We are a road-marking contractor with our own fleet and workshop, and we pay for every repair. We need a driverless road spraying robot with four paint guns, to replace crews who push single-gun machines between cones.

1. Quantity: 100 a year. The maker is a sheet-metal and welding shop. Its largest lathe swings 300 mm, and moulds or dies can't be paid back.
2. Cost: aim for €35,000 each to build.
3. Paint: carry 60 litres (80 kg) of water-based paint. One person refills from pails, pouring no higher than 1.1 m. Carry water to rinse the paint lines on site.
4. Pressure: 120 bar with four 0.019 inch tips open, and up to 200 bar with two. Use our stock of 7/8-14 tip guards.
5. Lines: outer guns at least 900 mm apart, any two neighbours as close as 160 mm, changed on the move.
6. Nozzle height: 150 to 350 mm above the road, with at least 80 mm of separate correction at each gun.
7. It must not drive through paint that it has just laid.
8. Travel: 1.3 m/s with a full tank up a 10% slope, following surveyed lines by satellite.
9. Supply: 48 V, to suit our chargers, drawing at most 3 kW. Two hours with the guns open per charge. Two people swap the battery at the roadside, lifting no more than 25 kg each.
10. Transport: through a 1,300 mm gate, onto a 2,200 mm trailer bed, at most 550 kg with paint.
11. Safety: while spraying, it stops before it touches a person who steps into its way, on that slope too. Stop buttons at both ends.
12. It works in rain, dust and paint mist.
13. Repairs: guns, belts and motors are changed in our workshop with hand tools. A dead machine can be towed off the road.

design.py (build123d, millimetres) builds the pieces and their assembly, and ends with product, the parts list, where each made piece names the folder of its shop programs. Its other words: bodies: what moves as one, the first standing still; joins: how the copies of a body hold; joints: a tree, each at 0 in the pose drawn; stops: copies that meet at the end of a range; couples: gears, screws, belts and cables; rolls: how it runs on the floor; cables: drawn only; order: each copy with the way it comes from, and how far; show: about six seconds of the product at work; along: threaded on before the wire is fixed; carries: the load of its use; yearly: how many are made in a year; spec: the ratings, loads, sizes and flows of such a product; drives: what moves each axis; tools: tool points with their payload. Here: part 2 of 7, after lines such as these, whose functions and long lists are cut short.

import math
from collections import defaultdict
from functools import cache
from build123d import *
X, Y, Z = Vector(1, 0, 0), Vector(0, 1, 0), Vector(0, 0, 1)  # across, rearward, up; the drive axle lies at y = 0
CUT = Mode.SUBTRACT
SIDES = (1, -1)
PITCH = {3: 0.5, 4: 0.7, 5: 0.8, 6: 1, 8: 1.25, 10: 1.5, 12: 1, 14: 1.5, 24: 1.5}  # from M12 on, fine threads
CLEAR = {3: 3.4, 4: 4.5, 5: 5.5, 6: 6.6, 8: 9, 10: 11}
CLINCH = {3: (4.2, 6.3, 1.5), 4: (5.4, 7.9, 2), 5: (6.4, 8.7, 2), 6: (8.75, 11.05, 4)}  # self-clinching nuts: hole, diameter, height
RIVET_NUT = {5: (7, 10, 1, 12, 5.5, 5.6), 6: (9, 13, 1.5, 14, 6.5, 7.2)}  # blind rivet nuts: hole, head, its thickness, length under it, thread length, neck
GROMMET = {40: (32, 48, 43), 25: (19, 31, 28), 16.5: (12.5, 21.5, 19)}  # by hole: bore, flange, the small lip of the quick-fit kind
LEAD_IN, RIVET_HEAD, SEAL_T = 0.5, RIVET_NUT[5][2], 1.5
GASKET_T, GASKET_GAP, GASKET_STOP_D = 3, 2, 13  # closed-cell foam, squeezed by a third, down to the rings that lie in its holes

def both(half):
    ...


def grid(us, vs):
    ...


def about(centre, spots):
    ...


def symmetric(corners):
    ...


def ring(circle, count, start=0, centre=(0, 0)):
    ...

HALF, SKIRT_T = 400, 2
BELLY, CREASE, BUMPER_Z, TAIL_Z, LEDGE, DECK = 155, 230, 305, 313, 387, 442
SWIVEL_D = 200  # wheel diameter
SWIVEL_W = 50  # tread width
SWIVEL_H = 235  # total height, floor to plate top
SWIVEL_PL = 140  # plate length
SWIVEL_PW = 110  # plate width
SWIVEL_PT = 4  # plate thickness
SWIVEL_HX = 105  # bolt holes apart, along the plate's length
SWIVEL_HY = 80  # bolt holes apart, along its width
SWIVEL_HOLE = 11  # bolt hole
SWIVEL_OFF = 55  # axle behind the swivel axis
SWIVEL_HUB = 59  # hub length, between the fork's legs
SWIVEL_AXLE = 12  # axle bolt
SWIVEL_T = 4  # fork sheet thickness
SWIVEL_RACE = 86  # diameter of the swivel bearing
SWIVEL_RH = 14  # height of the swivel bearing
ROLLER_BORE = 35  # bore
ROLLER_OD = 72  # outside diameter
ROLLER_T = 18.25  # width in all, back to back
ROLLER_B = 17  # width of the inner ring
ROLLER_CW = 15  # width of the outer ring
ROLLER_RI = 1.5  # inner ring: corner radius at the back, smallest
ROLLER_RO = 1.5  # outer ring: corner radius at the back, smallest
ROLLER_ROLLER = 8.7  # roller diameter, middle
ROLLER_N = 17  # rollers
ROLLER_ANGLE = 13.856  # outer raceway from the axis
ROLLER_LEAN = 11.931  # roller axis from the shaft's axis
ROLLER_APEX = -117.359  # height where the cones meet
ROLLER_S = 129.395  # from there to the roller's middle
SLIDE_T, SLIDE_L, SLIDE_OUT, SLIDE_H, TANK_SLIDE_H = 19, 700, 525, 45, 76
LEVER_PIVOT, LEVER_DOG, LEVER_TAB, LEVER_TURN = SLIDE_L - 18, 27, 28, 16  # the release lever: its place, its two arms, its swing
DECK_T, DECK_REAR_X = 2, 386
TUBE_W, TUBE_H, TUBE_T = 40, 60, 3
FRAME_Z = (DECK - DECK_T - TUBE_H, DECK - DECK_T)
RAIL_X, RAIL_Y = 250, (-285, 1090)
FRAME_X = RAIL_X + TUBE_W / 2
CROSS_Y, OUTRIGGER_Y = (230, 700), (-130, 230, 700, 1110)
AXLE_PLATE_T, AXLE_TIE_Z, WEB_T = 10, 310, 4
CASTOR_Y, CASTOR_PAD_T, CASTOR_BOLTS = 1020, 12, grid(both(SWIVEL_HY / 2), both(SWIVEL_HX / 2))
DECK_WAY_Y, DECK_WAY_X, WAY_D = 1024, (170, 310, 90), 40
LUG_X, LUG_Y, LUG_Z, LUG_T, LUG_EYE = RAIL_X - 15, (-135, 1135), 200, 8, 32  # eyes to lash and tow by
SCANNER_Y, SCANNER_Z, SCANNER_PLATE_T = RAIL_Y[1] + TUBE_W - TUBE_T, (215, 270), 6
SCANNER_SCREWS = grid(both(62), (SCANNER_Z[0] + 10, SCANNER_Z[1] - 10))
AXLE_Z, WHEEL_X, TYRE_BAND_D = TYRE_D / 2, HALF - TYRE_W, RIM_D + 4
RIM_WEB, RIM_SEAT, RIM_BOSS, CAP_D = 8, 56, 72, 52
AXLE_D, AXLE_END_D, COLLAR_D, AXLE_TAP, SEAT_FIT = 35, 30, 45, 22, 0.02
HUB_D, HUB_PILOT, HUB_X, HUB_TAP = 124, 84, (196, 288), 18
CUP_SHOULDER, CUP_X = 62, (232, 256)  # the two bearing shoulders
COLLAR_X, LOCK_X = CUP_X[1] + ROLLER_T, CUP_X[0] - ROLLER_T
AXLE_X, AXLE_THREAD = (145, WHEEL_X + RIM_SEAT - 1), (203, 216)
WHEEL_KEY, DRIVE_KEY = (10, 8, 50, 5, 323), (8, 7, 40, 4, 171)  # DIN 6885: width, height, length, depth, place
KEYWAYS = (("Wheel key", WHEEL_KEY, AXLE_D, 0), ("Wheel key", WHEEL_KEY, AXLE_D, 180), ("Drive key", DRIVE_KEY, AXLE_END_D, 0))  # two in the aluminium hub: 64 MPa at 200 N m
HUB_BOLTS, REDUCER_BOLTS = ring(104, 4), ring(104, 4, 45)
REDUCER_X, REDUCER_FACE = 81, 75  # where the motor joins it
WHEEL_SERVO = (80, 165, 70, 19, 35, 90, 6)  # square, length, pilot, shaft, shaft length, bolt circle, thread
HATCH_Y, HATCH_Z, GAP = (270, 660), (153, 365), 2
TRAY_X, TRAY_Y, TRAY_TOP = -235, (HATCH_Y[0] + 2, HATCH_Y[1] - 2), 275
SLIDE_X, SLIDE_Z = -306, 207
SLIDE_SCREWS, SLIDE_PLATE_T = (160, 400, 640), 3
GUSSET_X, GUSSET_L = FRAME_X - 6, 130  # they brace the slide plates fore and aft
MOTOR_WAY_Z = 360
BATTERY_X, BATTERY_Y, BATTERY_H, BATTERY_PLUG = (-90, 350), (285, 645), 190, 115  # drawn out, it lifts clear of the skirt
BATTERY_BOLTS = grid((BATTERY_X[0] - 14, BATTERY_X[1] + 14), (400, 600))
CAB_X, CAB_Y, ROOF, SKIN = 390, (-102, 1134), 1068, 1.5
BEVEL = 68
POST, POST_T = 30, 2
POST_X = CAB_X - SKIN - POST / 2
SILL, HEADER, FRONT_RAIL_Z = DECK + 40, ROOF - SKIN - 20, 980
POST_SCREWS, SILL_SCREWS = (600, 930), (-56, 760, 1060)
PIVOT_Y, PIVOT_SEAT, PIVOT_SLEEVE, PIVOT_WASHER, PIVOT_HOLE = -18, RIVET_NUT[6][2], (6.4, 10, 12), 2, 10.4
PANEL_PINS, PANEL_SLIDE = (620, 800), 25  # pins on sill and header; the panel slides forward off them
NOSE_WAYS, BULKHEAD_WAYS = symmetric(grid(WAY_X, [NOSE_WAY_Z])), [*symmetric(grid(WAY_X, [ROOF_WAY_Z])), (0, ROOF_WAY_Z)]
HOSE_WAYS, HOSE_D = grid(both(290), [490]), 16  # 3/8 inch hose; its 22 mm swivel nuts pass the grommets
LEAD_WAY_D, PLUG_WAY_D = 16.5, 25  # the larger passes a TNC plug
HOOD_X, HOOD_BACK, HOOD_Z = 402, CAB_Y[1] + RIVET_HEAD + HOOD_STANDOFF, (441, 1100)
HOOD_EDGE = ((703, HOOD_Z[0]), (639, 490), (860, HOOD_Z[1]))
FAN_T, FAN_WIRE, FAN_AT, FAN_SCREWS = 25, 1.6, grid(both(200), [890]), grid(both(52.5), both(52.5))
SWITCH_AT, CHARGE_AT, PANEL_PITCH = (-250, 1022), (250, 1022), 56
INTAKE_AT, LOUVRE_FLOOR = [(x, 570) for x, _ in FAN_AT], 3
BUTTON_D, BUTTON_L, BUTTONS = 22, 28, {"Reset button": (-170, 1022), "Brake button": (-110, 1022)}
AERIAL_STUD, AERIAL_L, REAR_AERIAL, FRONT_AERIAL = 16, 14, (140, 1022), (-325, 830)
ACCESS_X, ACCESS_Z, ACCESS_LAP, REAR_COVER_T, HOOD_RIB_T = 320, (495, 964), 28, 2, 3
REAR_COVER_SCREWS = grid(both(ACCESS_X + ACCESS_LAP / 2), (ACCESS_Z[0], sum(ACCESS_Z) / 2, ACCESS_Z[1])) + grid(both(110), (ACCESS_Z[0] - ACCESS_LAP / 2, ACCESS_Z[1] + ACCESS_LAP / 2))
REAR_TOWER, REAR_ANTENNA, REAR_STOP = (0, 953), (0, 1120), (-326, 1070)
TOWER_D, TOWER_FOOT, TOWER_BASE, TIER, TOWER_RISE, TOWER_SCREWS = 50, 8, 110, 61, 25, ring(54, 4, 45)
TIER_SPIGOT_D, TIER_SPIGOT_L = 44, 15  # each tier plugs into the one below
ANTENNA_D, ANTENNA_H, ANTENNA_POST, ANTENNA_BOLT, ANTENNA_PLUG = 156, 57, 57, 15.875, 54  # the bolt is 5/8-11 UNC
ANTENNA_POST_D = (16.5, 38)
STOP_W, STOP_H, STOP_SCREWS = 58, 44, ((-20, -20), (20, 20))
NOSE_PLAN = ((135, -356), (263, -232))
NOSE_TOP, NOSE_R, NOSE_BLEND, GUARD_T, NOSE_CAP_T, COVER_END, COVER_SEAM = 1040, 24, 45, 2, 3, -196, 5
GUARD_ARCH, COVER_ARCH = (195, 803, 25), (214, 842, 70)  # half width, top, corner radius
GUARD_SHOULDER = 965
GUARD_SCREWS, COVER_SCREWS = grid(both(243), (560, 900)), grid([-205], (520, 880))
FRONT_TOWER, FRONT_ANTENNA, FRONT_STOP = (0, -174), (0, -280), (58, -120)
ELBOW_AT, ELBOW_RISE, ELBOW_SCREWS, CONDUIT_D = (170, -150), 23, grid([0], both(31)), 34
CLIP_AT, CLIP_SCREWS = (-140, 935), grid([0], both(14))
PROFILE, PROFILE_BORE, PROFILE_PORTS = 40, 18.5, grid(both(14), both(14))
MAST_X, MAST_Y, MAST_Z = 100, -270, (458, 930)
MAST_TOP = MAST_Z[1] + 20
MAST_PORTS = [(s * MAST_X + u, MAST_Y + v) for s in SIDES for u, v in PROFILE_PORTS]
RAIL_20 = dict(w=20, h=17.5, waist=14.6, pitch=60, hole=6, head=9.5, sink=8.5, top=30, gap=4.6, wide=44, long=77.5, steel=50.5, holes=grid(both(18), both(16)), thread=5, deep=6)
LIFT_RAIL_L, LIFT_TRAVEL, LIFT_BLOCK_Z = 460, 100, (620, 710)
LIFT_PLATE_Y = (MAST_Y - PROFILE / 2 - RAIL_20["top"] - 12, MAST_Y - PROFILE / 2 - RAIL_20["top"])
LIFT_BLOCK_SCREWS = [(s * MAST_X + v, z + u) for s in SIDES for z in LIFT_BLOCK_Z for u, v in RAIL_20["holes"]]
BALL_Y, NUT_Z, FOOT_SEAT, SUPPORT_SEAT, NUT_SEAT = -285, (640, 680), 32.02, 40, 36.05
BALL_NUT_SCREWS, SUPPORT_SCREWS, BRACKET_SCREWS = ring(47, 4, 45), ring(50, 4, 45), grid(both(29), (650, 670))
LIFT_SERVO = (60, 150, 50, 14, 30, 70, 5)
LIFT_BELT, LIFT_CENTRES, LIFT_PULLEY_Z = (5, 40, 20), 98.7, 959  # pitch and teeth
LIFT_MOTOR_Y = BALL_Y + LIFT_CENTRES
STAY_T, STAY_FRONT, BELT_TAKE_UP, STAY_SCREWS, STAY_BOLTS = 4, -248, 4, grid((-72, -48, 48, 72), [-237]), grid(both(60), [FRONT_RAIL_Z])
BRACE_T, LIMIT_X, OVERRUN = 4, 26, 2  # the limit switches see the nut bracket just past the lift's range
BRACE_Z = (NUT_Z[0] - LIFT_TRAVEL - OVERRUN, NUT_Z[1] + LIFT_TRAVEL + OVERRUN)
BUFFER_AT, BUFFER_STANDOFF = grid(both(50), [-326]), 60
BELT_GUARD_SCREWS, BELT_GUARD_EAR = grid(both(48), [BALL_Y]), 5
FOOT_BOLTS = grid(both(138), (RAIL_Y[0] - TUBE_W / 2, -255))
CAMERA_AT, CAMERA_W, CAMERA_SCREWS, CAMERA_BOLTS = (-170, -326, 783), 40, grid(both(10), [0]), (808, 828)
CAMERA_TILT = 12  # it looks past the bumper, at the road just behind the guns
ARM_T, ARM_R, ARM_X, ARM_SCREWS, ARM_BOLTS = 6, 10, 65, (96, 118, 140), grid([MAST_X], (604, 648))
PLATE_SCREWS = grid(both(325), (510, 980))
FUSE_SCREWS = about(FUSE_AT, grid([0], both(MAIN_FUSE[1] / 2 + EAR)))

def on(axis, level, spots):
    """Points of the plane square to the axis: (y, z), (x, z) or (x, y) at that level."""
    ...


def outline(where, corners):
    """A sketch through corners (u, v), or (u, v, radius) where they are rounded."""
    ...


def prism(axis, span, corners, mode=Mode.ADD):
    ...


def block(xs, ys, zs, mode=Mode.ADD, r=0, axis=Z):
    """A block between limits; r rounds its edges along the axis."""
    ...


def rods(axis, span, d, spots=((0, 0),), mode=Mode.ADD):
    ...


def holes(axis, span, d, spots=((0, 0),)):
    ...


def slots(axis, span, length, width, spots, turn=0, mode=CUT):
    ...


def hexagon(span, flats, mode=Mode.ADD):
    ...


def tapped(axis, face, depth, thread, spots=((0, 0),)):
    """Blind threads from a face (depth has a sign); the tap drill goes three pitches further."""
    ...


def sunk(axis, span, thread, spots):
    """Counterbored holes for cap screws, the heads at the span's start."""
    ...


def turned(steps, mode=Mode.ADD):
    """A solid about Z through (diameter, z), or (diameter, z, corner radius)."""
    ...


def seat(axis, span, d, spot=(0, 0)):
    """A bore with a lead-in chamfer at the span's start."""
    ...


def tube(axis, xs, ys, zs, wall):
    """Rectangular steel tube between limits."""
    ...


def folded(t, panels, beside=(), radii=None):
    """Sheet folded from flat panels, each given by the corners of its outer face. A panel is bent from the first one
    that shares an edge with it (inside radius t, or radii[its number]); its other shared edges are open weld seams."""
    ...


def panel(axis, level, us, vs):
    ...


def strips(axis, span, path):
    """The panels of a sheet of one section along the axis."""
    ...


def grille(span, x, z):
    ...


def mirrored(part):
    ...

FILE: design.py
# ---------------------------------------------------------------- rear hood


def hood_faces():
    foot, knee, peak = HOOD_EDGE
    lip, cuff = [(knee[0] + (peak[0] - knee[0]) * (z - knee[1]) / (peak[1] - knee[1]), z) for z in (ROOF + 2, ROOF)]
    path = [lip, peak, (HOOD_BACK, HOOD_Z[1]), (HOOD_BACK, HOOD_Z[0])]
    return strips(X, both(HOOD_X), path), on(X, HOOD_X, [*path, foot, knee, cuff]), strips(X, (CAB_X + 1.5, HOOD_X), [cuff, knee])


def roof_holes(span, tower, antenna, stop):
    """Fixing and cable holes of a signal tower, an antenna and a stop box."""
    holes(Z, span, CLEAR[4], about(tower, TOWER_SCREWS) + about(stop, STOP_SCREWS))
    holes(Z, span, LEAD_WAY_D, [stop, antenna])
    holes(Z, span, PLUG_WAY_D, [tower, (antenna[0] - ANTENNA_PLUG, antenna[1])])


def make_hood_top():
    shell, side, _ = hood_faces()
    back = (HOOD_BACK - SKIN, HOOD_BACK)
    with BuildPart() as hood:
        folded(SKIN, shell, [side, [Vector(-p.X, p.Y, p.Z) for p in side]])
        roof_holes((HOOD_Z[1] - SKIN, HOOD_Z[1]), REAR_TOWER, REAR_ANTENNA, REAR_STOP)
        holes(Y, back, CLEAR[6], grid(both(POST_X), POST_SCREWS))
        block(both(ACCESS_X), back, ACCESS_Z, CUT, 15, Y)
        holes(Y, back, CLINCH[5][0], REAR_COVER_SCREWS)
        holes(Y, back, BUTTON_D + 0.5, BUTTONS.values())
        holes(Y, back, AERIAL_STUD + 0.5, [REAR_AERIAL])
        for centre in (SWITCH_AT, CHARGE_AT):
            holes(Y, back, 41, [centre])
            holes(Y, back, CLEAR[4], about(centre, grid(both(PANEL_PITCH / 2), [0])))
    return hood.part


def make_hood_rib():
    """Backs the roof under the tower and the antenna"""
    zs = (-HOOD_RIB_T, 0)
    with BuildPart() as rib:
        block(both(82), (HOOD_EDGE[2][0] + 8, HOOD_BACK - 8), zs, r=6)
        holes(Z, zs, CLEAR[4], about(REAR_TOWER, TOWER_SCREWS))
        holes(Z, zs, LEAD_WAY_D, [REAR_TOWER, REAR_ANTENNA])
        holes(Z, zs, PLUG_WAY_D + 9, [(-ANTENNA_PLUG, REAR_ANTENNA[1])])
    return rib.part


def make_hood_seal():
    with BuildPart() as strip:
        block(both(CAB_X), both(8), (0, GASKET_T), r=2)  # under the hood's lip
    return strip.part


def access_lap(thickness, hole):
    block(both(ACCESS_X + ACCESS_LAP), (0, thickness), (ACCESS_Z[0] - ACCESS_LAP, ACCESS_Z[1] + ACCESS_LAP), r=8, axis=Y)
    holes(Y, (0, thickness), hole, REAR_COVER_SCREWS)


def make_rear_cover():
    """Carries the fans and their filters; behind it lie the fuses, drivers and boards"""
    ys = (0, REAR_COVER_T)
    with BuildPart() as cover:
        access_lap(REAR_COVER_T, CLEAR[5])
        for centre in FAN_AT + INTAKE_AT:
            holes(Y, ys, CLEAR[4], about(centre, FAN_SCREWS))
            grille(ys, *centre)
    return cover.part


def make_cover_gasket():
    with BuildPart() as gasket:
        access_lap(GASKET_T, GASKET_STOP_D + 0.5)
        block(both(ACCESS_X), (0, GASKET_T), ACCESS_Z, CUT, 15, Y)
    return gasket.part


def make_louvre():
    """Its slats shed rain outward; the filter mat behind them and the seal of its frame aren't drawn"""
    with BuildPart() as louvre:
        block(both(65), (0, 18), both(65), r=6, axis=Y)
        block(both(46), (0, 18), both(46), CUT)
        for z in range(-40, 40, 14):
            prism(X, both(47), [(7, z + 10), (7, z + 12), (18, z + 1), (18, z - 1)])
        holes(Y, (0, 18), CLEAR[4], FAN_SCREWS)
        holes(Y, (LOUVRE_FLOOR, 18), 10, FAN_SCREWS)
    return louvre.part


@cache
def make_left_hood_side():
    shell, side, cuff = hood_faces()
    with BuildPart() as cheek:
        folded(SKIN, [side, *cuff], shell)
    return cheek.part


def make_right_hood_side():
    return mirrored(make_left_hood_side())


# ---------------------------------------------------------------- nose


def nose_plan(grow, end):
    """The nose seen from above, from its left rear edge round to its right one."""
    (x0, y0), (x1, y1) = NOSE_PLAN
    slant = math.atan2(y1 - y0, x1 - x0)
    return symmetric([(x1 + grow, end), (x1 + grow, y1 - grow * math.tan(math.pi / 4 - slant / 2)), (x0 + grow * math.tan(slant / 2), y0 - grow)])


def nose_radii(grow):
    return {n: r + grow for n, r in enumerate((NOSE_BLEND, NOSE_BLEND, NOSE_R, NOSE_R), 1)}


def nose_arch(half, top, radius):
    """The opening that the boom arms move in, cut square through the front and both slanted faces."""
    (x0, y0), (x1, y1) = NOSE_PLAN
    reach = (half - x0) * math.hypot(x1 - x0, y1 - y0) / (x1 - x0)
    block(both(x0 + 20), (y0 - 10, y1), (DECK - 1, top), CUT)
    for s in SIDES:
        along = Vector(s * (x1 - x0), y1 - y0, 0)
        face = Plane((s * x0, y0, 0), x_dir=along, z_dir=along.cross(Z))
        extrude(outline(face, [(0, DECK - 1), (reach, DECK - 1), (reach, top, radius), (0, top)]), amount=6, both=True, mode=CUT)


def make_mast_guard():
    x, rear = NOSE_PLAN[1][0], CAB_Y[0]
    left, front, right = strips(Z, (DECK, NOSE_TOP), nose_plan(0, rear)[1:-1])
    flank = [(NOSE_PLAN[1][1], DECK), (rear, DECK), (rear, GUARD_SHOULDER), (COVER_END, GUARD_SHOULDER), (COVER_END, NOSE_TOP), (NOSE_PLAN[1][1], NOSE_TOP)]
    feet = [panel(Y, rear, (s * x, s * (x - 32)), (DECK, GUARD_SHOULDER)) for s in SIDES]
    with BuildPart() as guard:
        folded(GUARD_T, [front, left, right, on(X, x, flank), on(X, -x, flank), *feet], radii=nose_radii(0))
        nose_arch(*GUARD_ARCH)
        block(both(100), (NOSE_PLAN[0][1], NOSE_PLAN[1][1]), (MAST_TOP - 50, NOSE_TOP - 15), CUT, 15, Y)  # to reach the lift belt
        holes(Y, (rear - GUARD_T, rear), CLINCH[5][0], GUARD_SCREWS)
        holes(X, both(x), CLINCH[4][0], COVER_SCREWS + about(CLIP_AT, CLIP_SCREWS))
    return guard.part


def make_nose_cover():
    a, b, front, c, d = strips(Z, (DECK + GAP, NOSE_TOP - COVER_SEAM), nose_plan(SKIN, COVER_END))
    with BuildPart() as cover:
        folded(SKIN, [front, b, c, a, d], radii=nose_radii(GUARD_T))
        nose_arch(*COVER_ARCH)
        holes(X, both(HALF), CLEAR[4], COVER_SCREWS)
    return cover.part


def make_nose_cap():
    end, shoulder, corner = nose_plan(SKIN, COVER_END)[:3]
    walls, neck = GUARD_T + SKIN, ELBOW_AT[0] + 26
    with BuildPart() as cap:
        prism(Z, (0, NOSE_CAP_T), symmetric([(neck, CAB_Y[0] + 36, 5), (neck, COVER_END, 10), end, (*shoulder, NOSE_R + walls), (*corner, NOSE_BLEND + walls)]))
        roof_holes((0, NOSE_CAP_T), FRONT_TOWER, FRONT_ANTENNA, FRONT_STOP)
        for centre in grid(both(ELBOW_AT[0]), [ELBOW_AT[1]]):
            holes(Z, (0, NOSE_CAP_T), 32, [centre])
            holes(Z, (0, NOSE_CAP_T), CLEAR[4], about(centre, ELBOW_SCREWS))
    return cap.part


def make_conduit_elbow():
    with BuildPart() as elbow:
        block(both(20), both(38), (0, 4), r=8)
        prism(Y, both(21), [(-20, 2), (20, 2), (20, ELBOW_RISE + 21), (-20, ELBOW_RISE + 21, 26)])
        holes(Z, (0, ELBOW_RISE), 28)
        holes(X, (0, 20), 28, [(0, ELBOW_RISE)])
        holes(X, (12, 20), CONDUIT_D + 1, [(0, ELBOW_RISE)])
        holes(Z, (0, 4), CLEAR[4], ELBOW_SCREWS)
    return elbow.part


def make_hose_clip():
    """Open toward the nose, so that it is laid over the hose with its ends on."""
    with BuildPart() as clip:
        block(both(22), both(22), (0, 44), r=5, axis=Y)
        slots(Y, both(22), 72, HOSE_D + 2, [(-10, 0)], 90)
        holes(Z, (0, 44), CLEAR[4], about((10, 0), CLIP_SCREWS))
        holes(Z, (6, 44), 9, about((10, 0), CLIP_SCREWS))
    return clip.part


# ---------------------------------------------------------------- towers, antennas, stop boxes


def make_tower_base():
    with BuildPart() as base:
        turned([(0, 0), (70, 0), (70, TOWER_FOOT), (26, TOWER_FOOT), (24, 85), (TOWER_D, 85, 3), (TOWER_D, TOWER_BASE), (0, TOWER_BASE)])
        with BuildPart() as knuckle:
            rods(Y, both(22), 52, [(0, 46)])
            fillet(knuckle.edges().filter_by(GeomType.CIRCLE), 7)
        holes(Z, (0, TOWER_FOOT), CLEAR[4], TOWER_SCREWS)
        holes(Z, (TOWER_BASE - TIER_SPIGOT_L, TOWER_BASE), TIER_SPIGOT_D)
    return base.part


@cache
def make_tower_tier():
    with BuildPart() as tier:
        rods(Z, (0, TIER), TOWER_D)
        chamfer(tier.edges().filter_by(GeomType.CIRCLE), 0.8)
        rods(Z, (-TIER_SPIGOT_L, 0), TIER_SPIGOT_D)
        holes(Z, (TIER - TIER_SPIGOT_L, TIER), TIER_SPIGOT_D)
    return tier.part


def make_tower_cap():
    with BuildPart() as cap:
        turned([(0, 0), (TOWER_D, 0), (TOWER_D, 4, 2), (0, 4)])
        rods(Z, (-TIER_SPIGOT_L, 0), TIER_SPIGOT_D)
    return cap.part


def make_tower_riser():
    with BuildPart() as riser:
        turned([(36, 0), (70, 0), (70, TOWER_RISE), (36, TOWER_RISE)])
        holes(Z, (0, TOWER_RISE), CLEAR[4], TOWER_SCREWS)
    return riser.part


def make_antenna():
    r = ANTENNA_D / 2
    with BuildPart() as antenna:
        with BuildSketch(Plane.XZ):
            with BuildLine():
                Polyline((0, ANTENNA_H), (0, 0), (36, 0), (38, 10), (r - 4, 27), (r, 31), (r, 35))
                Spline((r, 35), (r - 30, 51), (0, ANTENNA_H), tangents=((-0.6, 0.8), (-1, 0)))
            make_face()
        revolve(axis=Axis.Z)
        rods(Z, (4, 24), 11, [(-ANTENNA_PLUG, 0)])  # TNC socket
        holes(Z, (0, 24), ANTENNA_BOLT)
    return antenna.part


def make_antenna_post():
    (hole, d), c = ANTENNA_POST_D, LEAD_IN
    with BuildPart() as post:
        turned([(hole, 0), (d - 2 * c, 0), (d, c), (d, ANTENNA_POST - c), (d - 2 * c, ANTENNA_POST), (hole, ANTENNA_POST)])
    return post.part


def make_antenna_bolt(length):
    with BuildPart() as bolt:
        rods(Z, (0, 7.9), 22.2)
        hexagon((3.5, 7.9), 7.9, CUT)
        rods(Z, (-length, 0), ANTENNA_BOLT)
    return bolt.part


def make_stop_box():
    with BuildPart() as box:
        block(both(STOP_W / 2), both(STOP_W / 2), (0, STOP_H), r=8)
        holes(Z, (15, STOP_H), 46)
        prism(Z, (15, STOP_H), [(-8, -8), (12, -STOP_W / 2 - 1), (STOP_W / 2 + 1, -STOP_W / 2 - 1), (STOP_W / 2 + 1, -12), (8, 8)], CUT)  # the guard's opening
        holes(Z, (4, 15), 22.2)
        holes(Z, (0, 11), 4, STOP_SCREWS)
    return box.part


def make_stop_button():
    with BuildPart() as button:
        turned([(0, 8), (22, 8), (22, 22), (38, 24), (38, STOP_H - 2, 6), (0, STOP_H - 1)])
    return button.part


# ---------------------------------------------------------------- chassis frame


def frame_tube(length, bolts=()):
    """60 x 40 x 3 tube along X, standing on its narrow side."""
    with BuildPart() as member:
        tube(X, both(length / 2), both(TUBE_W / 2), both(TUBE_H / 2), TUBE_T)
        holes(Z, (-TUBE_H / 2, 0), 4.5)  # vent
        if bolts:
            holes(Z, (0, TUBE_H / 2), CLEAR[8], bolts)
            holes(Z, (-TUBE_H / 2, 0), 20, bolts)  # the nut and its socket pass through to the upper wall
    return member.part


def make_side_rail():
    return frame_tube(RAIL_Y[1] - RAIL_Y[0])


def make_front_member():
    return frame_tube(2 * FRAME_X, [(x, 0) for x, _ in FOOT_BOLTS[::2]])


def make_tie_member():
    return frame_tube(2 * FRAME_X)


def make_cross_member():
    return frame_tube(2 * RAIL_X - TUBE_W)


def make_spine():
    return frame_tube(RAIL_Y[1] - CROSS_Y[1] - TUBE_W / 2)


def make_castor_post():
    return frame_tube(FRAME_Z[0] - SWIVEL_H - CASTOR_PAD_T)


def make_outrigger():
    with BuildPart() as outrigger:
        tube(X, (0, DECK_REAR_X - FRAME_X - 6), both(POST / 2), (-POST, 0), 2)
    return outrigger.part


def make_castor_pad():
    with BuildPart() as pad:
        block(both(60), both(75), (0, CASTOR_PAD_T), r=10)
        holes(Z, (0, CASTOR_PAD_T), 10, CASTOR_BOLTS)
    return pad.part


def make_castor_web():
    inner, (low, top), notch = RAIL_X - TUBE_W / 2, (FRAME_Z[0], FRAME_Z[0] + 45), TUBE_W / 2 + 0.5
    with BuildPart() as web:
        prism(Y, (0, WEB_T), symmetric([(55, SWIVEL_H + CASTOR_PAD_T), (inner, low), (inner, top), (notch, top, 3), (notch, low - 0.5, 2)]))
        holes(Y, (0, WEB_T), 70, grid(both(95), [low - 15]))
    return web.part


def make_axle_plate():
    top = FRAME_Z[1] - 12 - AXLE_Z
    with BuildPart() as plate:
        prism(Z, (0, AXLE_PLATE_T), symmetric([(68, -66, 45), (100, 150, 20), (100, top, 5)]))
        holes(Z, (0, AXLE_PLATE_T), HUB_PILOT)
        holes(Z, (0, AXLE_PLATE_T), CLEAR[8], HUB_BOLTS + REDUCER_BOLTS)
    return plate.part


def make_slide_plate():
    low, inner, end, ys = SLIDE_Z - SLIDE_H / 2, RAIL_X - TUBE_W / 2 - 10, SLIDE_X + SLIDE_L - 6, (0, SLIDE_PLATE_T)
    with BuildPart() as plate:
        prism(Y, ys, [(-FRAME_X, low, 2), (end, low, 5), (end, SLIDE_Z + 40, 5), *symmetric([(FRAME_X, FRAME_Z[0]), (inner, FRAME_Z[0], 2), (inner, FRAME_Z[0] + 35, 3)])])
        holes(Y, ys, CLEAR[5], about((SLIDE_X, SLIDE_Z), grid(SLIDE_SCREWS, [0])))
        holes(Y, ys, WAY_D, grid(both(DECK_WAY_X[0]), [MOTOR_WAY_Z - 4]))
    return plate.part


def make_slide_gusset():
    low, top = SLIDE_Z - SLIDE_H / 2, FRAME_Z[0]
    with BuildPart() as gusset:
        prism(X, both(SLIDE_PLATE_T / 2), [(0, low), (15, low, 5), (GUSSET_L, top - 15, 5), (GUSSET_L, top), (0, top)])
    return gusset.part


def make_lashing_lug():
    """The eye is the origin; the foot is welded under the inner wall of a side rail."""
    top, xs = FRAME_Z[0] - LUG_Z, both(LUG_T / 2)
    with BuildPart() as lug:
        prism(X, xs, [(-95, top), (-23, -30, 25), (36, -30, 25), (-5, top)])
        holes(X, xs, LUG_EYE)
    return lug.part


def make_scanner_plate():
    ys = (-SCANNER_PLATE_T, 0)
    with BuildPart() as plate:
        prism(Y, ys, symmetric([(72, SCANNER_Z[0], 5), (72, SCANNER_Z[1], 20), (45, FRAME_Z[0])]))
        holes(Y, ys, 5, SCANNER_SCREWS)
    return plate.part


def make_swivel_plate():
    with BuildPart() as plate:
        with Locations((0, 0, -SWIVEL_PT / 2)):
            Box(SWIVEL_PL, SWIVEL_PW, SWIVEL_PT)
        fillet(plate.edges().filter_by(Axis.Z), 2.5 * SWIVEL_PT)
        with GridLocations(SWIVEL_HX, SWIVEL_HY, 2, 2):
            Hole(SWIVEL_HOLE / 2)
        with Locations((0, 0, -SWIVEL_PT)):  # upper ball race
            Cone(0.36 * SWIVEL_RACE, 0.46 * SWIVEL_RACE, 0.45 * SWIVEL_RH, rotation=(180, 0, 0), align=(Align.CENTER, Align.CENTER, Align.MIN))
        floor = SWIVEL_PT + SWIVEL_RH + SWIVEL_T
        with Locations((0, 0, -floor / 2 - 0.2)):  # king pin, riveted under the fork
            Cylinder(SWIVEL_AXLE / 2 + 1, floor + 0.4 - SWIVEL_PT)
        with Locations((0, 0, -floor - 0.2)):
            Cone(0.8 * SWIVEL_AXLE + 1, 0.6 * SWIVEL_AXLE, 0.3 * SWIVEL_AXLE, rotation=(180, 0, 0), align=(Align.CENTER, Align.CENTER, Align.MIN))
        Cylinder(0.8 * SWIVEL_AXLE, SWIVEL_PT, mode=Mode.SUBTRACT)  # the pin's head lies sunk in the plate
    return plate.part


def make_swivel_fork():
    top, axle = -SWIVEL_PT - SWIVEL_RH, SWIVEL_D / 2 - SWIVEL_H
    with BuildPart() as fork:
        with BuildSketch(Plane.YZ):  # bent sheet: a crown and two legs
            with Locations((0, top - SWIVEL_H)):
                RectangleRounded(SWIVEL_HUB + 2 * SWIVEL_T, 2 * SWIVEL_H, 2.5 * SWIVEL_T)
                RectangleRounded(SWIVEL_HUB, 2 * SWIVEL_H - 2 * SWIVEL_T, 1.5 * SWIVEL_T, mode=Mode.SUBTRACT)
        extrude(amount=2 * SWIVEL_D, both=True)
        with BuildSketch(Plane.XZ):  # outline from the side
            with Locations((-SWIVEL_OFF, axle)):
                Circle(1.3 * SWIVEL_AXLE)
            with Locations((0, top - SWIVEL_RH / 2)):
                Rectangle(SWIVEL_RACE, SWIVEL_RH)
            make_hull()
        extrude(amount=SWIVEL_D, both=True, mode=Mode.INTERSECT)
        with Locations((0, 0, top)):  # lower ball race
            Cone(SWIVEL_RACE / 2, 0.46 * SWIVEL_RACE, 0.5 * SWIVEL_RH, align=(Align.CENTER, Align.CENTER, Align.MIN))
        with Locations((0, 0, top)):
            Cylinder(SWIVEL_AXLE / 2 + 1.1, 3 * SWIVEL_RH, mode=Mode.SUBTRACT)
        with Locations(Location((-SWIVEL_OFF, 0, axle), (90, 0, 0))):
            Cylinder(SWIVEL_AXLE / 2, SWIVEL_HUB + 2 * SWIVEL_T + 1.6 * SWIVEL_AXLE)
        for side in (-1, 1):  # bolt head and nut
            with BuildSketch(Plane((-SWIVEL_OFF, side * (SWIVEL_HUB / 2 + SWIVEL_T), axle), (1, 0, 0), (0, side, 0))):
                RegularPolygon(0.8 * SWIVEL_AXLE, 6, major_radius=False)
            extrude(amount=0.65 * SWIVEL_AXLE)
    return fork.part


def make_swivel_wheel():
    with BuildPart() as wheel:
        with Locations(Location((-SWIVEL_OFF, 0, SWIVEL_D / 2 - SWIVEL_H), (90, 0, 0))):
            Cylinder(SWIVEL_D / 2, SWIVEL_W)
        fillet(wheel.edges().filter_by(GeomType.CIRCLE), 0.16 * SWIVEL_W)
        for side in (-1, 1):
            with Locations(Location((-SWIVEL_OFF, side * SWIVEL_W / 2, SWIVEL_D / 2 - SWIVEL_H), (90, 0, 0))):
                Cylinder(0.38 * SWIVEL_D, 0.06 * SWIVEL_W, mode=Mode.SUBTRACT)  # the rim lies in from the tread
                Cylinder(0.33 * SWIVEL_D, 0.6 * SWIVEL_W, mode=Mode.SUBTRACT)
        with Locations(Location((-SWIVEL_OFF, 0, SWIVEL_D / 2 - SWIVEL_H), (90, 0, 0))):
            Cylinder(0.9 * SWIVEL_AXLE + 2, SWIVEL_HUB - 0.4)
            Cylinder(SWIVEL_AXLE / 2 + 0.1, 2 * SWIVEL_HUB, mode=Mode.SUBTRACT)
    return wheel.part


# ---------------------------------------------------------------- wheel drives; Z runs outward from the robot's middle


def make_hub_housing():
    (inner, outer), c, bore = HUB_X, 1, ROLLER_OD - SEAT_FIT
    with BuildPart() as housing:
        turned([(ROLLER_OD + 2 * c, inner), (HUB_D - 2 * c, inner), (HUB_D, inner + c), (HUB_D, FRAME_X - c), (HUB_D - 2 * c, FRAME_X), (HUB_PILOT - 0.06, FRAME_X),
                (HUB_PILOT - 0.06, outer - c), (HUB_PILOT - 2 * c, outer), (ROLLER_OD + 2 * c, outer), (bore, outer - c), (bore, CUP_X[1]), (CUP_SHOULDER, CUP_X[1]),
                (CUP_SHOULDER, CUP_X[0]), (bore, CUP_X[0]), (bore, inner + c)])
        tapped(Z, FRAME_X, -HUB_TAP, 8, HUB_BOLTS)
        holes(Z, (inner, FRAME_X), CLEAR[8], REDUCER_BOLTS)
    return housing.part


def axle_blank():
    (inner, outer), (start, end), c = AXLE_X, AXLE_THREAD, 1
    with BuildPart() as axle:
        turned([(0, inner), (AXLE_END_D - 2 * c, inner), (AXLE_END_D - 0.03, inner + c), (AXLE_END_D - 0.03, start), (AXLE_D - 2 * c, start), (AXLE_D, start + c), (AXLE_D, end),
                (AXLE_D + SEAT_FIT, end + 0.5), (AXLE_D + SEAT_FIT, COLLAR_X), (COLLAR_D - 2 * c, COLLAR_X), (COLLAR_D, COLLAR_X + c), (COLLAR_D, WHEEL_X - 3),
                (COLLAR_D - 2 * c, WHEEL_X), (AXLE_D - 0.03, WHEEL_X), (AXLE_D - 0.03, outer - c), (AXLE_D - 2 * c, outer), (0, outer)])
    return axle.part


def make_axle():
    with BuildPart() as axle:
        add(axle_blank())
        tapped(Z, AXLE_X[1], -AXLE_TAP, 10)
        for _, (width, _, length, depth, place), d, turn in KEYWAYS:
            s = -1 if turn else 1
            slots(X, (s * (d / 2 - depth), s * d / 2), length, width, [(0, place)], 90)
    return axle.part


def make_key(width, height, length, *_):
    with BuildPart() as key:
        slots(X, (0, height), length, width, [(0, 0)], 90, Mode.ADD)
    return key.part


def make_end_washer():
    with BuildPart() as washer:
        rods(Z, (0, 5), CAP_D - 6)
        holes(Z, (0, 5), CLEAR[10])
    return washer.part


def make_roller_outer_ring():
    slope = math.tan(math.radians(ROLLER_ANGLE))
    with BuildPart() as ring:
        Cylinder(ROLLER_OD / 2, ROLLER_CW, align=(Align.CENTER, Align.CENTER, Align.MIN))
        fillet(ring.edges().filter_by(GeomType.CIRCLE).sort_by(Axis.Z)[0], ROLLER_RO)
        Cone(0.04 - ROLLER_APEX * slope, 0.04 + (ROLLER_CW - ROLLER_APEX) * slope, ROLLER_CW, align=(Align.CENTER, Align.CENTER, Align.MIN), mode=Mode.SUBTRACT)
    return ring.part


def make_roller_inner_ring():
    half = math.radians(ROLLER_ANGLE - ROLLER_LEAN)  # the roller's own taper
    slope = math.tan(math.radians(ROLLER_LEAN) - half)
    long = 0.68 * ROLLER_B
    low, high = ROLLER_T - 0.87 * ROLLER_B, ROLLER_T - 0.19 * ROLLER_B  # the raceway lies between two ribs
    r_low, r_high = (low - ROLLER_APEX) * slope + 0.05, (high - ROLLER_APEX) * slope + 0.05
    cage = (ROLLER_BORE + ROLLER_OD) / 4 + 0.2 * ROLLER_ROLLER
    flare = 0.41 * ROLLER_B * math.tan(math.radians(ROLLER_LEAN))
    with BuildPart() as ring:
        with Locations((0, 0, (low + high) / 2)):
            Cone(cage - flare, cage + flare, 0.82 * ROLLER_B)
            Cone(cage - flare - 0.12 * ROLLER_ROLLER, cage + flare - 0.12 * ROLLER_ROLLER, 0.82 * ROLLER_B, mode=Mode.SUBTRACT)
        with Locations(*[Rot(0, 0, 360 * k / ROLLER_N) * Pos(0, 0, ROLLER_APEX) * Rot(0, ROLLER_LEAN, 0) * Pos(0, 0, ROLLER_S) for k in range(ROLLER_N)]):
            Cone((ROLLER_S - long / 2) * math.tan(half), (ROLLER_S + long / 2) * math.tan(half), long)
        with BuildSketch(Plane.XZ):
            Polygon((ROLLER_BORE / 2, ROLLER_T - ROLLER_B), (r_low + 0.12 * ROLLER_ROLLER, ROLLER_T - ROLLER_B), (r_low + 0.12 * ROLLER_ROLLER, low), (r_low, low), (r_high, high),
                    (r_high + 0.35 * ROLLER_ROLLER, high), (r_high + 0.35 * ROLLER_ROLLER, ROLLER_T), (ROLLER_BORE / 2, ROLLER_T), align=None)
        revolve(axis=Axis.Z)
        fillet(ring.edges().filter_by(GeomType.CIRCLE).group_by(Axis.Z)[-1].sort_by(SortBy.RADIUS)[0], ROLLER_RI)
    return ring.part


def make_shaft_seal():
    with BuildPart() as seal:
        turned([(COLLAR_D, 2), (COLLAR_D + 5, 1), (COLLAR_D + 7, 6), (ROLLER_OD - 5, 6), (ROLLER_OD - 5, 0), (ROLLER_OD, 0), (ROLLER_OD, 8), (COLLAR_D + 2, 8)])
    return seal.part


def make_slotted_nut(bore, d, width):
    with BuildPart() as nut:
        turned([(bore, 0), (d - 6, 0), (d, 2), (d, width), (bore, width)])
        with PolarLocations(d / 2, 4):
            Box(4, 5, 3 * width, mode=CUT)
    return nut.part


def make_reducer():
    face, (square, _, pilot, _, _, circle, thread) = HUB_X[0], WHEEL_SERVO
    with BuildPart() as case:
        turned([(0, REDUCER_X), (88, REDUCER_X), (88, face - 20), (HUB_D, face - 20), (HUB_D, face), (ROLLER_OD - 0.04, face), (ROLLER_OD - 0.04, face + 4), (0, face + 4)])
        block(both(45), both(45), (REDUCER_X - 45, REDUCER_X + 45), r=25)
        block(both(square / 2), (20, REDUCER_FACE), (REDUCER_X - square / 2, REDUCER_X + square / 2), r=6, axis=Y)
        holes(Z, (face - 20, face), 8, REDUCER_BOLTS)
        holes(Z, (REDUCER_X - 16, face + 4), 50.2)
        holes(Z, (109.9, 140.1), 70.2)
        holes(Y, (0, REDUCER_FACE), 32.2, [(0, REDUCER_X)])
        holes(Y, (REDUCER_FACE - 4, REDUCER_FACE), pilot + 0.05, [(0, REDUCER_X)])
        holes(Y, (REDUCER_FACE - 14, REDUCER_FACE), thread, ring(circle, 4, 45, (0, REDUCER_X)))
    return case.part


def make_reducer_output():
    width, height, _, depth, _ = DRIVE_KEY
    bore = (AXLE_X[0] - 2, HUB_X[0] + 4)
    with BuildPart() as output:
        rods(Z, (REDUCER_X - 15.9, bore[1]), 50)
        rods(Z, (110, 140), 70)  # planet carrier
        holes(Z, bore, AXLE_END_D)
        block((0, AXLE_END_D / 2 + height - depth + 0.3), both(width / 2), bore, CUT)
    return output.part


def make_reducer_input():
    with BuildPart() as sleeve:
        rods(Z, (5, REDUCER_FACE - 25.5), 32)
        add(make_motor_shaft(*WHEEL_SERVO[3:5]), mode=CUT)
    return sleeve.part


def make_servo(square, length, pilot, shaft, _, circle, thread, plain=True):
    """Servo motor with brake and encoder; its flange lies on z = 0 and its socket on +X."""
    h = square / 2
    with BuildPart() as motor:
        block(both(h), both(h), (-8, 0), r=5)
        prism(Z, (24 - length, -8), symmetric([(0.38 * h, -h), (h, -0.38 * h), (h, 0.38 * h), (0.38 * h, h)]))
        rods(Z, (-length, 0), square - 8)  # encoder cap
        rods(Z, (0, 3), pilot)
        block((h, h + 14), both(10), (30 - length, 56 - length), r=3, axis=X)
        holes(Z, (-8, 0), CLEAR[thread] if plain else thread, ring(circle, 4, 45))
        holes(Z, (-20.1, 3), shaft + 0.2)
    return motor.part


@cache
def make_motor_shaft(d, length):
    with BuildPart() as shaft:
        rods(Z, (-20, length), d)
        chamfer(shaft.edges().group_by(Axis.Z)[-1], 0.3)
        block((d / 2 - (0.5 if d < 10 else 1.5), d), both(d), (4, length), CUT)  # the flat that carries the torque
    return shaft.part


# ---------------------------------------------------------------- battery drawer


def make_battery_tray():
    xs, zs = (TRAY_X, HALF - SKIRT_T), (HATCH_Z[0], TRAY_TOP)
    with BuildPart() as tray:
        folded(SKIRT_T, [panel(Z, zs[0], xs, TRAY_Y), *[panel(Y, y, xs, zs) for y in TRAY_Y]])
        holes(Y, TRAY_Y, CLEAR[5], about((SLIDE_X, SLIDE_Z), grid(SLIDE_SCREWS, [0])))
        holes(Z, zs, CLEAR[8], BATTERY_BOLTS)
        holes(Z, zs, CLEAR[4], FUSE_SCREWS)
    return tray.part


def make_slide_track(height, screws):
    h, dog = height / 2, LEVER_PIVOT - LEVER_DOG
    with BuildPart() as track:
        block((0, SLIDE_L), both(h), (0, SLIDE_T - 2))
        prism(X, (3, SLIDE_L), symmetric([(h - 4.4, 6), (h - 4.4, 14.1), (h - 9.4, 14.1), (h - 9.4, SLIDE_T)]), CUT)
        block((3, SLIDE_OUT + 23), (7, 13), (2, 6), CUT)  # the runner's stop lug ends here
        block((dog - 3, dog + 3), both(11), (2, 6), CUT)  # the lever's dog locks here
        for s in SIDES:
            block((dog, SLIDE_L), (s * 4, s * 11), (2, 6), CUT)
        holes(Z, (0, 6), 5, grid(screws, [0]))
    return track.part


def make_slide_runner(height, screws):
    h = height / 2
    with BuildPart() as runner:
        prism(X, (3, SLIDE_L), symmetric([(h - 4.5, 6.1), (h - 4.5, 14), (h - 9.5, 14), (h - 9.5, SLIDE_T)]))
        block((3, 23), (7.5, 12.5), (2.5, 7))
        block((LEVER_PIVOT - LEVER_DOG - 6, SLIDE_L), both(13), (6, 9.5), CUT)
        holes(Z, (9, 17), 5.1, [(LEVER_PIVOT, 0)])
        holes(Z, (8, SLIDE_T), 5, grid(screws, [0]))
    return runner.part


@cache
def make_slide_lever():
    """Pressed down, it frees the slide. Its spring, and the pawl that it works for the drawn-out slide, aren't drawn"""
    with BuildPart() as lever:
        block((-LEVER_DOG - 3, LEVER_TAB), both(4), (6.3, 9.4), r=2)
        block((LEVER_TAB - 7, LEVER_TAB), both(9), (3, 16), r=2)
        rods(Z, (2.5, 7), 5, [(-LEVER_DOG, 0)])
        rods(Z, (9, 16.5), 5)
    return lever.part


def make_battery():
    with BuildPart() as battery:
        block(BATTERY_X, BATTERY_Y, (0, BATTERY_H), r=8)
        chamfer(battery.edges().group_by(Axis.Z)[-1], 3)
        block((BATTERY_X[0] - 26, BATTERY_X[1] + 26), (380, 620), (0, 3), r=6)
        block((BATTERY_X[0] - 22, BATTERY_X[0]), (300, 370), (BATTERY_PLUG - 15, BATTERY_PLUG + 15), r=4, axis=X)  # two-pole socket
        for end, s in zip(BATTERY_X, (-1, 1)):  # a handle for each of two people
            grip = (BATTERY_H - 30, BATTERY_H - 15)
            block((end - s * 20, end + s * 32), (430, 570), grip, r=12)
            block((end, end + s * 24), (440, 560), grip, CUT, 5)
        holes(Z, (0, 3), CLEAR[8], BATTERY_BOLTS)
    return battery.part


# ---------------------------------------------------------------- cabinet frame


def make_sill():
    top = (SILL - POST_T, SILL)
    with BuildPart() as sill:
        tube(Y, both(POST / 2), (CAB_Y[0] + SKIN, CAB_Y[1] - SKIN), (DECK, SILL), POST_T)
        holes(Z, (DECK, DECK + POST_T), CLEAR[6], grid([0], SILL_SCREWS))
        holes(Z, top, 13, grid([0], SILL_SCREWS))  # the screw heads pass through to the lower wall
        holes(Z, top, RIVET_NUT[6][0], grid([0], (PIVOT_Y, PANEL_PINS[0])))
    return sill.part


def make_post():
    with BuildPart() as post:
        tube(Z, both(POST / 2), both(POST / 2), (SILL, HEADER), POST_T)
        holes(Y, (0, POST / 2), RIVET_NUT[5][0], grid([0], POST_SCREWS))
    return post.part


def make_front_post():
    with BuildPart() as post:
        tube(Z, both(POST / 2), both(POST / 2), (SILL, FRONT_RAIL_Z + POST / 2), POST_T)
    return post.part

def make_header():
    with BuildPart() as header:
        tube(Y, both(POST / 2), (CAB_Y[0] + BEVEL + 2, CAB_Y[1] - SKIN), (HEADER, ROOF - SKIN), POST_T)
        holes(Z, (HEADER, HEADER + POST_T), RIVET_NUT[6][0], grid([0], (PIVOT_Y, PANEL_PINS[1])))
    return header.part


def make_roof_bow():
    with BuildPart() as bow:
        tube(X, both(POST_X - POST / 2), both(POST / 2), (HEADER, ROOF - SKIN), POST_T)
        holes(Z, (HEADER, HEADER + POST_T), 4.5)  # vent
    return bow.part


def make_front_rail():
    with BuildPart() as rail:
        tube(X, both(POST_X - POST / 2), both(POST / 2), (FRONT_RAIL_Z - POST / 2, FRONT_RAIL_Z + POST / 2), POST_T)
        holes(Y, (-POST / 2, 0), RIVET_NUT[6][0], STAY_BOLTS)
    return rail.part


def make_bulkhead():
    x = CAB_X - SKIN - 2
    with BuildPart() as wall:
        prism(Y, (0, SKIN), symmetric([(x, SILL + 1, 3), (x, HEADER - 1, 3)]))
        holes(Y, (0, SKIN), CLEAR[6], grid(both(POST_X), POST_SCREWS))
        holes(Y, (0, SKIN), CLEAR[5], PLATE_SCREWS)
        holes(Y, (0, SKIN), WAY_D, BULKHEAD_WAYS)
    return wall.part


def make_grommet(hole, sheet, quick_fit=False):
    bore, flange, lip = GROMMET[hole]
    back = lip if quick_fit else flange
    with BuildPart() as grommet:
        turned([(bore, -2), (back, -2), (back, 0), (hole, 0), (hole, sheet), (flange, sheet), (flange, sheet + 2), (bore, sheet + 2)])
    return grommet.part


# ---------------------------------------------------------------- profile, rails, belts


@cache
def profile_section():
    """40 x 40 extrusion: a T-slot in two faces, a solid land for rails in the other two, four M5 ports, a bore for the lead screw."""
    h = PROFILE / 2
    with BuildSketch() as section:
        RectangleRounded(PROFILE, PROFILE, 2)
        Circle(PROFILE_BORE / 2, mode=CUT)
        with Locations(*PROFILE_PORTS):
            Circle((5 - PITCH[5]) / 2, mode=CUT)
        with Locations((h - 5.25, 0), (5.25 - h, 0)):
            RectangleRounded(5.5, 16, 0.8, mode=CUT)
        with Locations((h, 0), (-h, 0)):
            Rectangle(6, 8, mode=CUT)
    return section.sketch


def rail_holes(rail, length):
    count = int((length - 14) // rail["pitch"]) + 1
    return [rail["pitch"] * (k - (count - 1) / 2) for k in range(count)]


def rail_section(rail, play=0):
    w, n, h = rail["w"] / 2 + play, rail["waist"] / 2 + play, rail["h"]
    return symmetric([(w, 0), (w, 0.45 * h), (n, 0.58 * h), (n, 0.68 * h), (w, 0.8 * h), (w, h + play)])


def make_rail(rail, length):
    spots = grid(rail_holes(rail, length), [0])
    with BuildPart() as bar:
        prism(X, both(length / 2), rail_section(rail))
        holes(Z, (0, rail["h"]), rail["hole"], spots)
        holes(Z, (rail["h"] - rail["sink"], rail["h"]), rail["head"], spots)
    return bar.part


def make_rail_block(rail):
    with BuildPart() as carriage:
        block(both(rail["steel"] / 2), both(rail["wide"] / 2), (rail["gap"], rail["top"]))
        block(both(rail["long"] / 2), both(rail["wide"] / 2 - 0.5), (rail["gap"], rail["top"] - 0.7))  # end caps and wipers
        prism(X, both(rail["long"] / 2), rail_section(rail, 0.1), CUT)
        holes(Z, (rail["top"] - rail["deep"], rail["top"]), rail["thread"], rail["holes"])
    return carriage.part


BELTS = {2: (0.25, 0.75, 6, 7, 3), 5: (0.57, 2.1, 9, 9, 4)}  # by pitch: pitch line over the teeth, groove depth, belt width, hub length, set screw


def pulley_d(pitch, teeth):
    return pitch * teeth / math.pi - 2 * BELTS[pitch][0]


def make_pulley(pitch, teeth, bore, hub):
    _, depth, width, boss, screw = BELTS[pitch]
    d, top = pulley_d(pitch, teeth), boss + width + 3
    with BuildPart() as pulley:
        with BuildSketch(Plane.XY.offset(boss + 1)):
            Circle(d / 2)
            with PolarLocations(d / 2, teeth):
                Rectangle(2 * depth, 0.55 * pitch, mode=CUT)
        extrude(amount=width + 1)
        rods(Z, (0, boss), hub)
        for flange in ((boss, boss + 1), (top - 1, top)):
            rods(Z, flange, round(d + 2 + pitch))
        holes(Z, (0, top), bore)
        holes(X, (0, hub / 2), screw, [(0, boss / 2)])
    return pulley.part


def make_belt(pitch, first, second, centres):
    """A toothed belt, drawn as its back, round pulleys at the origin and at y = centres"""
    _, _, width, boss, _ = BELTS[pitch]
    with BuildPart() as belt:
        with BuildSketch(Plane.XY.offset(boss + 1.5)):
            for grow, mode in ((0.33 * pitch, Mode.ADD), (0, CUT)):
                a, b = pulley_d(pitch, first) / 2 + grow, pulley_d(pitch, second) / 2 + grow
                sin = (a - b) / centres
                cos = math.sqrt(1 - sin**2)
                with BuildLine():
                    near = ThreePointArc((-a * cos, a * sin), (0, -a), (a * cos, a * sin))
                    far = ThreePointArc((b * cos, centres + b * sin), (0, centres + b), (-b * cos, centres + b * sin))
                    Line(near @ 1, far @ 0)
                    Line(far @ 1, near @ 0)
                make_face(mode=mode)
        extrude(amount=width)
    return belt.part


def make_ring(bore, d, width):
    with BuildPart() as band:
        rods(Z, (0, width), d)
        holes(Z, (0, width), bore)
    return band.part


# ---------------------------------------------------------------- lift


def make_mast_post():
    with BuildPart() as post:
        extrude(Plane.XY.offset(MAST_Z[0]) * profile_section(), amount=MAST_Z[1] - MAST_Z[0])
        holes(Y, (-PROFILE / 2, 0), 5, [(0, sum(MAST_Z) / 2 + u) for u in rail_holes(RAIL_20, LIFT_RAIL_L)])
        holes(Y, (0, PROFILE / 2), 5, grid([0], BRACE_Z + CAMERA_BOLTS))
        holes(Z, (MAST_Z[0], MAST_Z[0] + 17), 5, PROFILE_PORTS)
        holes(Z, (MAST_Z[1] - 14, MAST_Z[1]), 5, PROFILE_PORTS)
    return post.part


def make_mast_foot():
    zs = (DECK, MAST_Z[0])
    with BuildPart() as foot:
        block(both(152), (-340, -240), zs, r=8)
        seat(Z, (zs[1], zs[1] - 10), FOOT_SEAT, (0, BALL_Y))  # bearing 6002, free to slide as the posts grow
        holes(Z, zs, 25, [(0, BALL_Y)])
        holes(Z, zs, CLEAR[8], FOOT_BOLTS)
        holes(Z, zs, 6, BUFFER_AT)
        sunk(Z, zs, 5, MAST_PORTS)
    return foot.part


def make_mast_head():
    zs = (MAST_Z[1], MAST_TOP)
    with BuildPart() as head:
        block(both(124), (-338, -226), zs, r=8)
        seat(Z, zs, SUPPORT_SEAT, (0, BALL_Y))  # pilot of the FK15 support
        holes(Z, zs, 5, about((0, BALL_Y), SUPPORT_SCREWS))
        holes(Z, zs, 6, STAY_SCREWS + BUFFER_AT)
        holes(Z, zs, 4, BELT_GUARD_SCREWS)
        sunk(Z, zs[::-1], 5, MAST_PORTS)
    return head.part


def make_mast_stay():
    zs, motor = (MAST_TOP, MAST_TOP + STAY_T), (0, LIFT_MOTOR_Y)
    with BuildPart() as stay:
        folded(STAY_T, strips(X, both(85), [(STAY_FRONT, MAST_TOP), (CAB_Y[0], MAST_TOP), (CAB_Y[0], FRONT_RAIL_Z + 15)]))
        slots(Z, zs, CLEAR[6] + 4, CLEAR[6], STAY_SCREWS, 90)  # slots take up the welded cabinet's scatter
        slots(Y, (CAB_Y[0] - STAY_T, CAB_Y[0]), CLEAR[6] + 4, CLEAR[6], STAY_BOLTS, 90)
        slots(Z, zs, LIFT_SERVO[2] + 0.5 + BELT_TAKE_UP, LIFT_SERVO[2] + 0.5, [motor], 90)  # the motor slides to tighten the belt
        slots(Z, zs, CLEAR[5] + BELT_TAKE_UP, CLEAR[5], ring(LIFT_SERVO[5], 4, 45, motor), 90)
    return stay.part


def make_belt_guard():
    """Hood over the lift belt and its pulleys"""
    half, (front, rear), top, wall = 41, (BALL_Y - 41, LIFT_MOTOR_Y + 40), LIFT_PULLEY_Z + 28, 2.5
    with BuildPart() as guard:
        block(both(half), (front, rear), (MAST_TOP, top), r=10)
        block(both(half + 14), (BALL_Y - 9, BALL_Y + 9), (MAST_TOP, MAST_TOP + BELT_GUARD_EAR), r=4)
        block(both(half - wall), (front + wall, rear - wall), (MAST_TOP, top - wall), CUT, 10 - wall)
        block(both(half), (STAY_FRONT - 3, rear), (MAST_TOP, MAST_TOP + STAY_T + 0.5), CUT)
        holes(Z, (MAST_TOP, top), CLEAR[4], BELT_GUARD_SCREWS)
    return guard.part


def make_mast_brace():
    with BuildPart() as brace:
        block(both(MAST_X + PROFILE / 2), (0, BRACE_T), both(14), r=3, axis=Y)
        holes(Y, (0, BRACE_T), CLEAR[5], grid(both(MAST_X), [0]))
        holes(Y, (0, BRACE_T), 12, [(LIMIT_X, 0)])  # M12 x 1 for the limit switch
    return brace.part


def make_limit_switch():
    with BuildPart() as switch:
        rods(Z, (-10, 35), 12)
        hexagon((0, 4), 17)
    return switch.part


def make_lift_plate():
    with BuildPart() as plate:
        block(both(124), LIFT_PLATE_Y, (LIFT_BLOCK_Z[0] - 27, LIFT_BLOCK_Z[1] + 27), r=6, axis=Y)
        block(both(55), LIFT_PLATE_Y, (690, 724), CUT, 10, Y)
        block(both(55), LIFT_PLATE_Y, (604, 636), CUT, 10, Y)
        sunk(Y, LIFT_PLATE_Y, 5, LIFT_BLOCK_SCREWS)
        sunk(Y, LIFT_PLATE_Y, 6, BRACKET_SCREWS)
        holes(Y, LIFT_PLATE_Y, 8, symmetric(ARM_BOLTS))
    return plate.part


def make_nut_bracket():
    face = LIFT_PLATE_Y[1] - BALL_Y
    with BuildPart() as bracket:
        prism(Z, NUT_Z, symmetric([(38, face), (38, 27, 4)]))
        seat(Z, NUT_Z, NUT_SEAT)
        tapped(Z, NUT_Z[0], 13, 6, BALL_NUT_SCREWS)
        tapped(Y, face, 13, 6, BRACKET_SCREWS)
    return bracket.part


def make_lift_screw():
    shoulder, top = MAST_Z[1] - 17, LIFT_PULLEY_Z + 22
    with BuildPart() as screw:
        turned([(0, MAST_Z[0] - 11), (15.01, MAST_Z[0] - 11), (15.01, MAST_Z[0]), (20, MAST_Z[0]), (20, shoulder), (15, shoulder), (15, LIFT_PULLEY_Z), (12, LIFT_PULLEY_Z), (12, top), (0, top)])
        block((5, 7), both(6), (LIFT_PULLEY_Z, top), CUT)
    return screw.part


def make_lift_nut():
    with BuildPart() as nut:
        rods(Z, (-10, 0), 58)
        block(both(30), both(22), (-10, 0), Mode.INTERSECT)
        rods(Z, (0, 41), 36)
        holes(Z, (-10, 41), 20.1)
        holes(Z, (-10, 0), CLEAR[6], BALL_NUT_SCREWS)
    return nut.part


def make_screw_support():
    with BuildPart() as support:
        block(both(26), both(26), (-15, 0), r=8)
        rods(Z, (0, 17), 39.96)
        holes(Z, (-15, 17), 22.2)
        holes(Z, (-9.1, 11.1), 28.2)
        holes(Z, (-15, 0), CLEAR[5], SUPPORT_SCREWS)
    return support.part


def make_support_sleeve():
    with BuildPart() as sleeve:
        turned([(15, -17), (22, -17), (22, -9), (28, -9), (28, 11), (22, 11), (22, 20), (15, 20)])
    return sleeve.part


def make_buffer(d, height, thread, stud, tapped_top=False):
    with BuildPart() as buffer:
        rods(Z, (0, height), d)
        rods(Z, (-stud, 0), thread)
        if tapped_top:
            holes(Z, (height - 7, height), thread)
    return buffer.part


def camera_face():
    return Plane(Pos(*CAMERA_AT) * Rot(-CAMERA_TILT, 0, 0))


def make_camera_bracket():
    x, y, z = CAMERA_AT
    back, xs = MAST_Y + PROFILE / 2 + 3, (x - CAMERA_W / 2, x + CAMERA_W / 2)
    nose, heel = [(v, z + (y - v) * math.tan(math.radians(CAMERA_TILT))) for v in (y - 22, back)]
    upright = on(Y, back, [*grid(xs, [heel[1]]), (xs[1], z + 14), (-MAST_X + 12, z + 14), (-MAST_X + 12, z + 56), (xs[0], z + 56)])
    with BuildPart() as bracket:
        folded(3, [*strips(X, xs, [nose, heel]), upright])
        holes(Y, (back - 3, back), CLEAR[5], grid([-MAST_X], CAMERA_BOLTS))
        with BuildSketch(camera_face()):
            with Locations(*CAMERA_SCREWS):
                Circle(CLEAR[4] / 2)
        extrude(amount=4, both=True, mode=CUT)
    return bracket.part


def make_camera():
    with BuildPart() as camera:
        block(both(CAMERA_W / 2), both(23), (-32, 0), r=6)
        rods(Z, (-72, -32), 20, [(-6, 4)])  # lens
        holes(Z, (-6, 0), 4, CAMERA_SCREWS)
    return camera.part
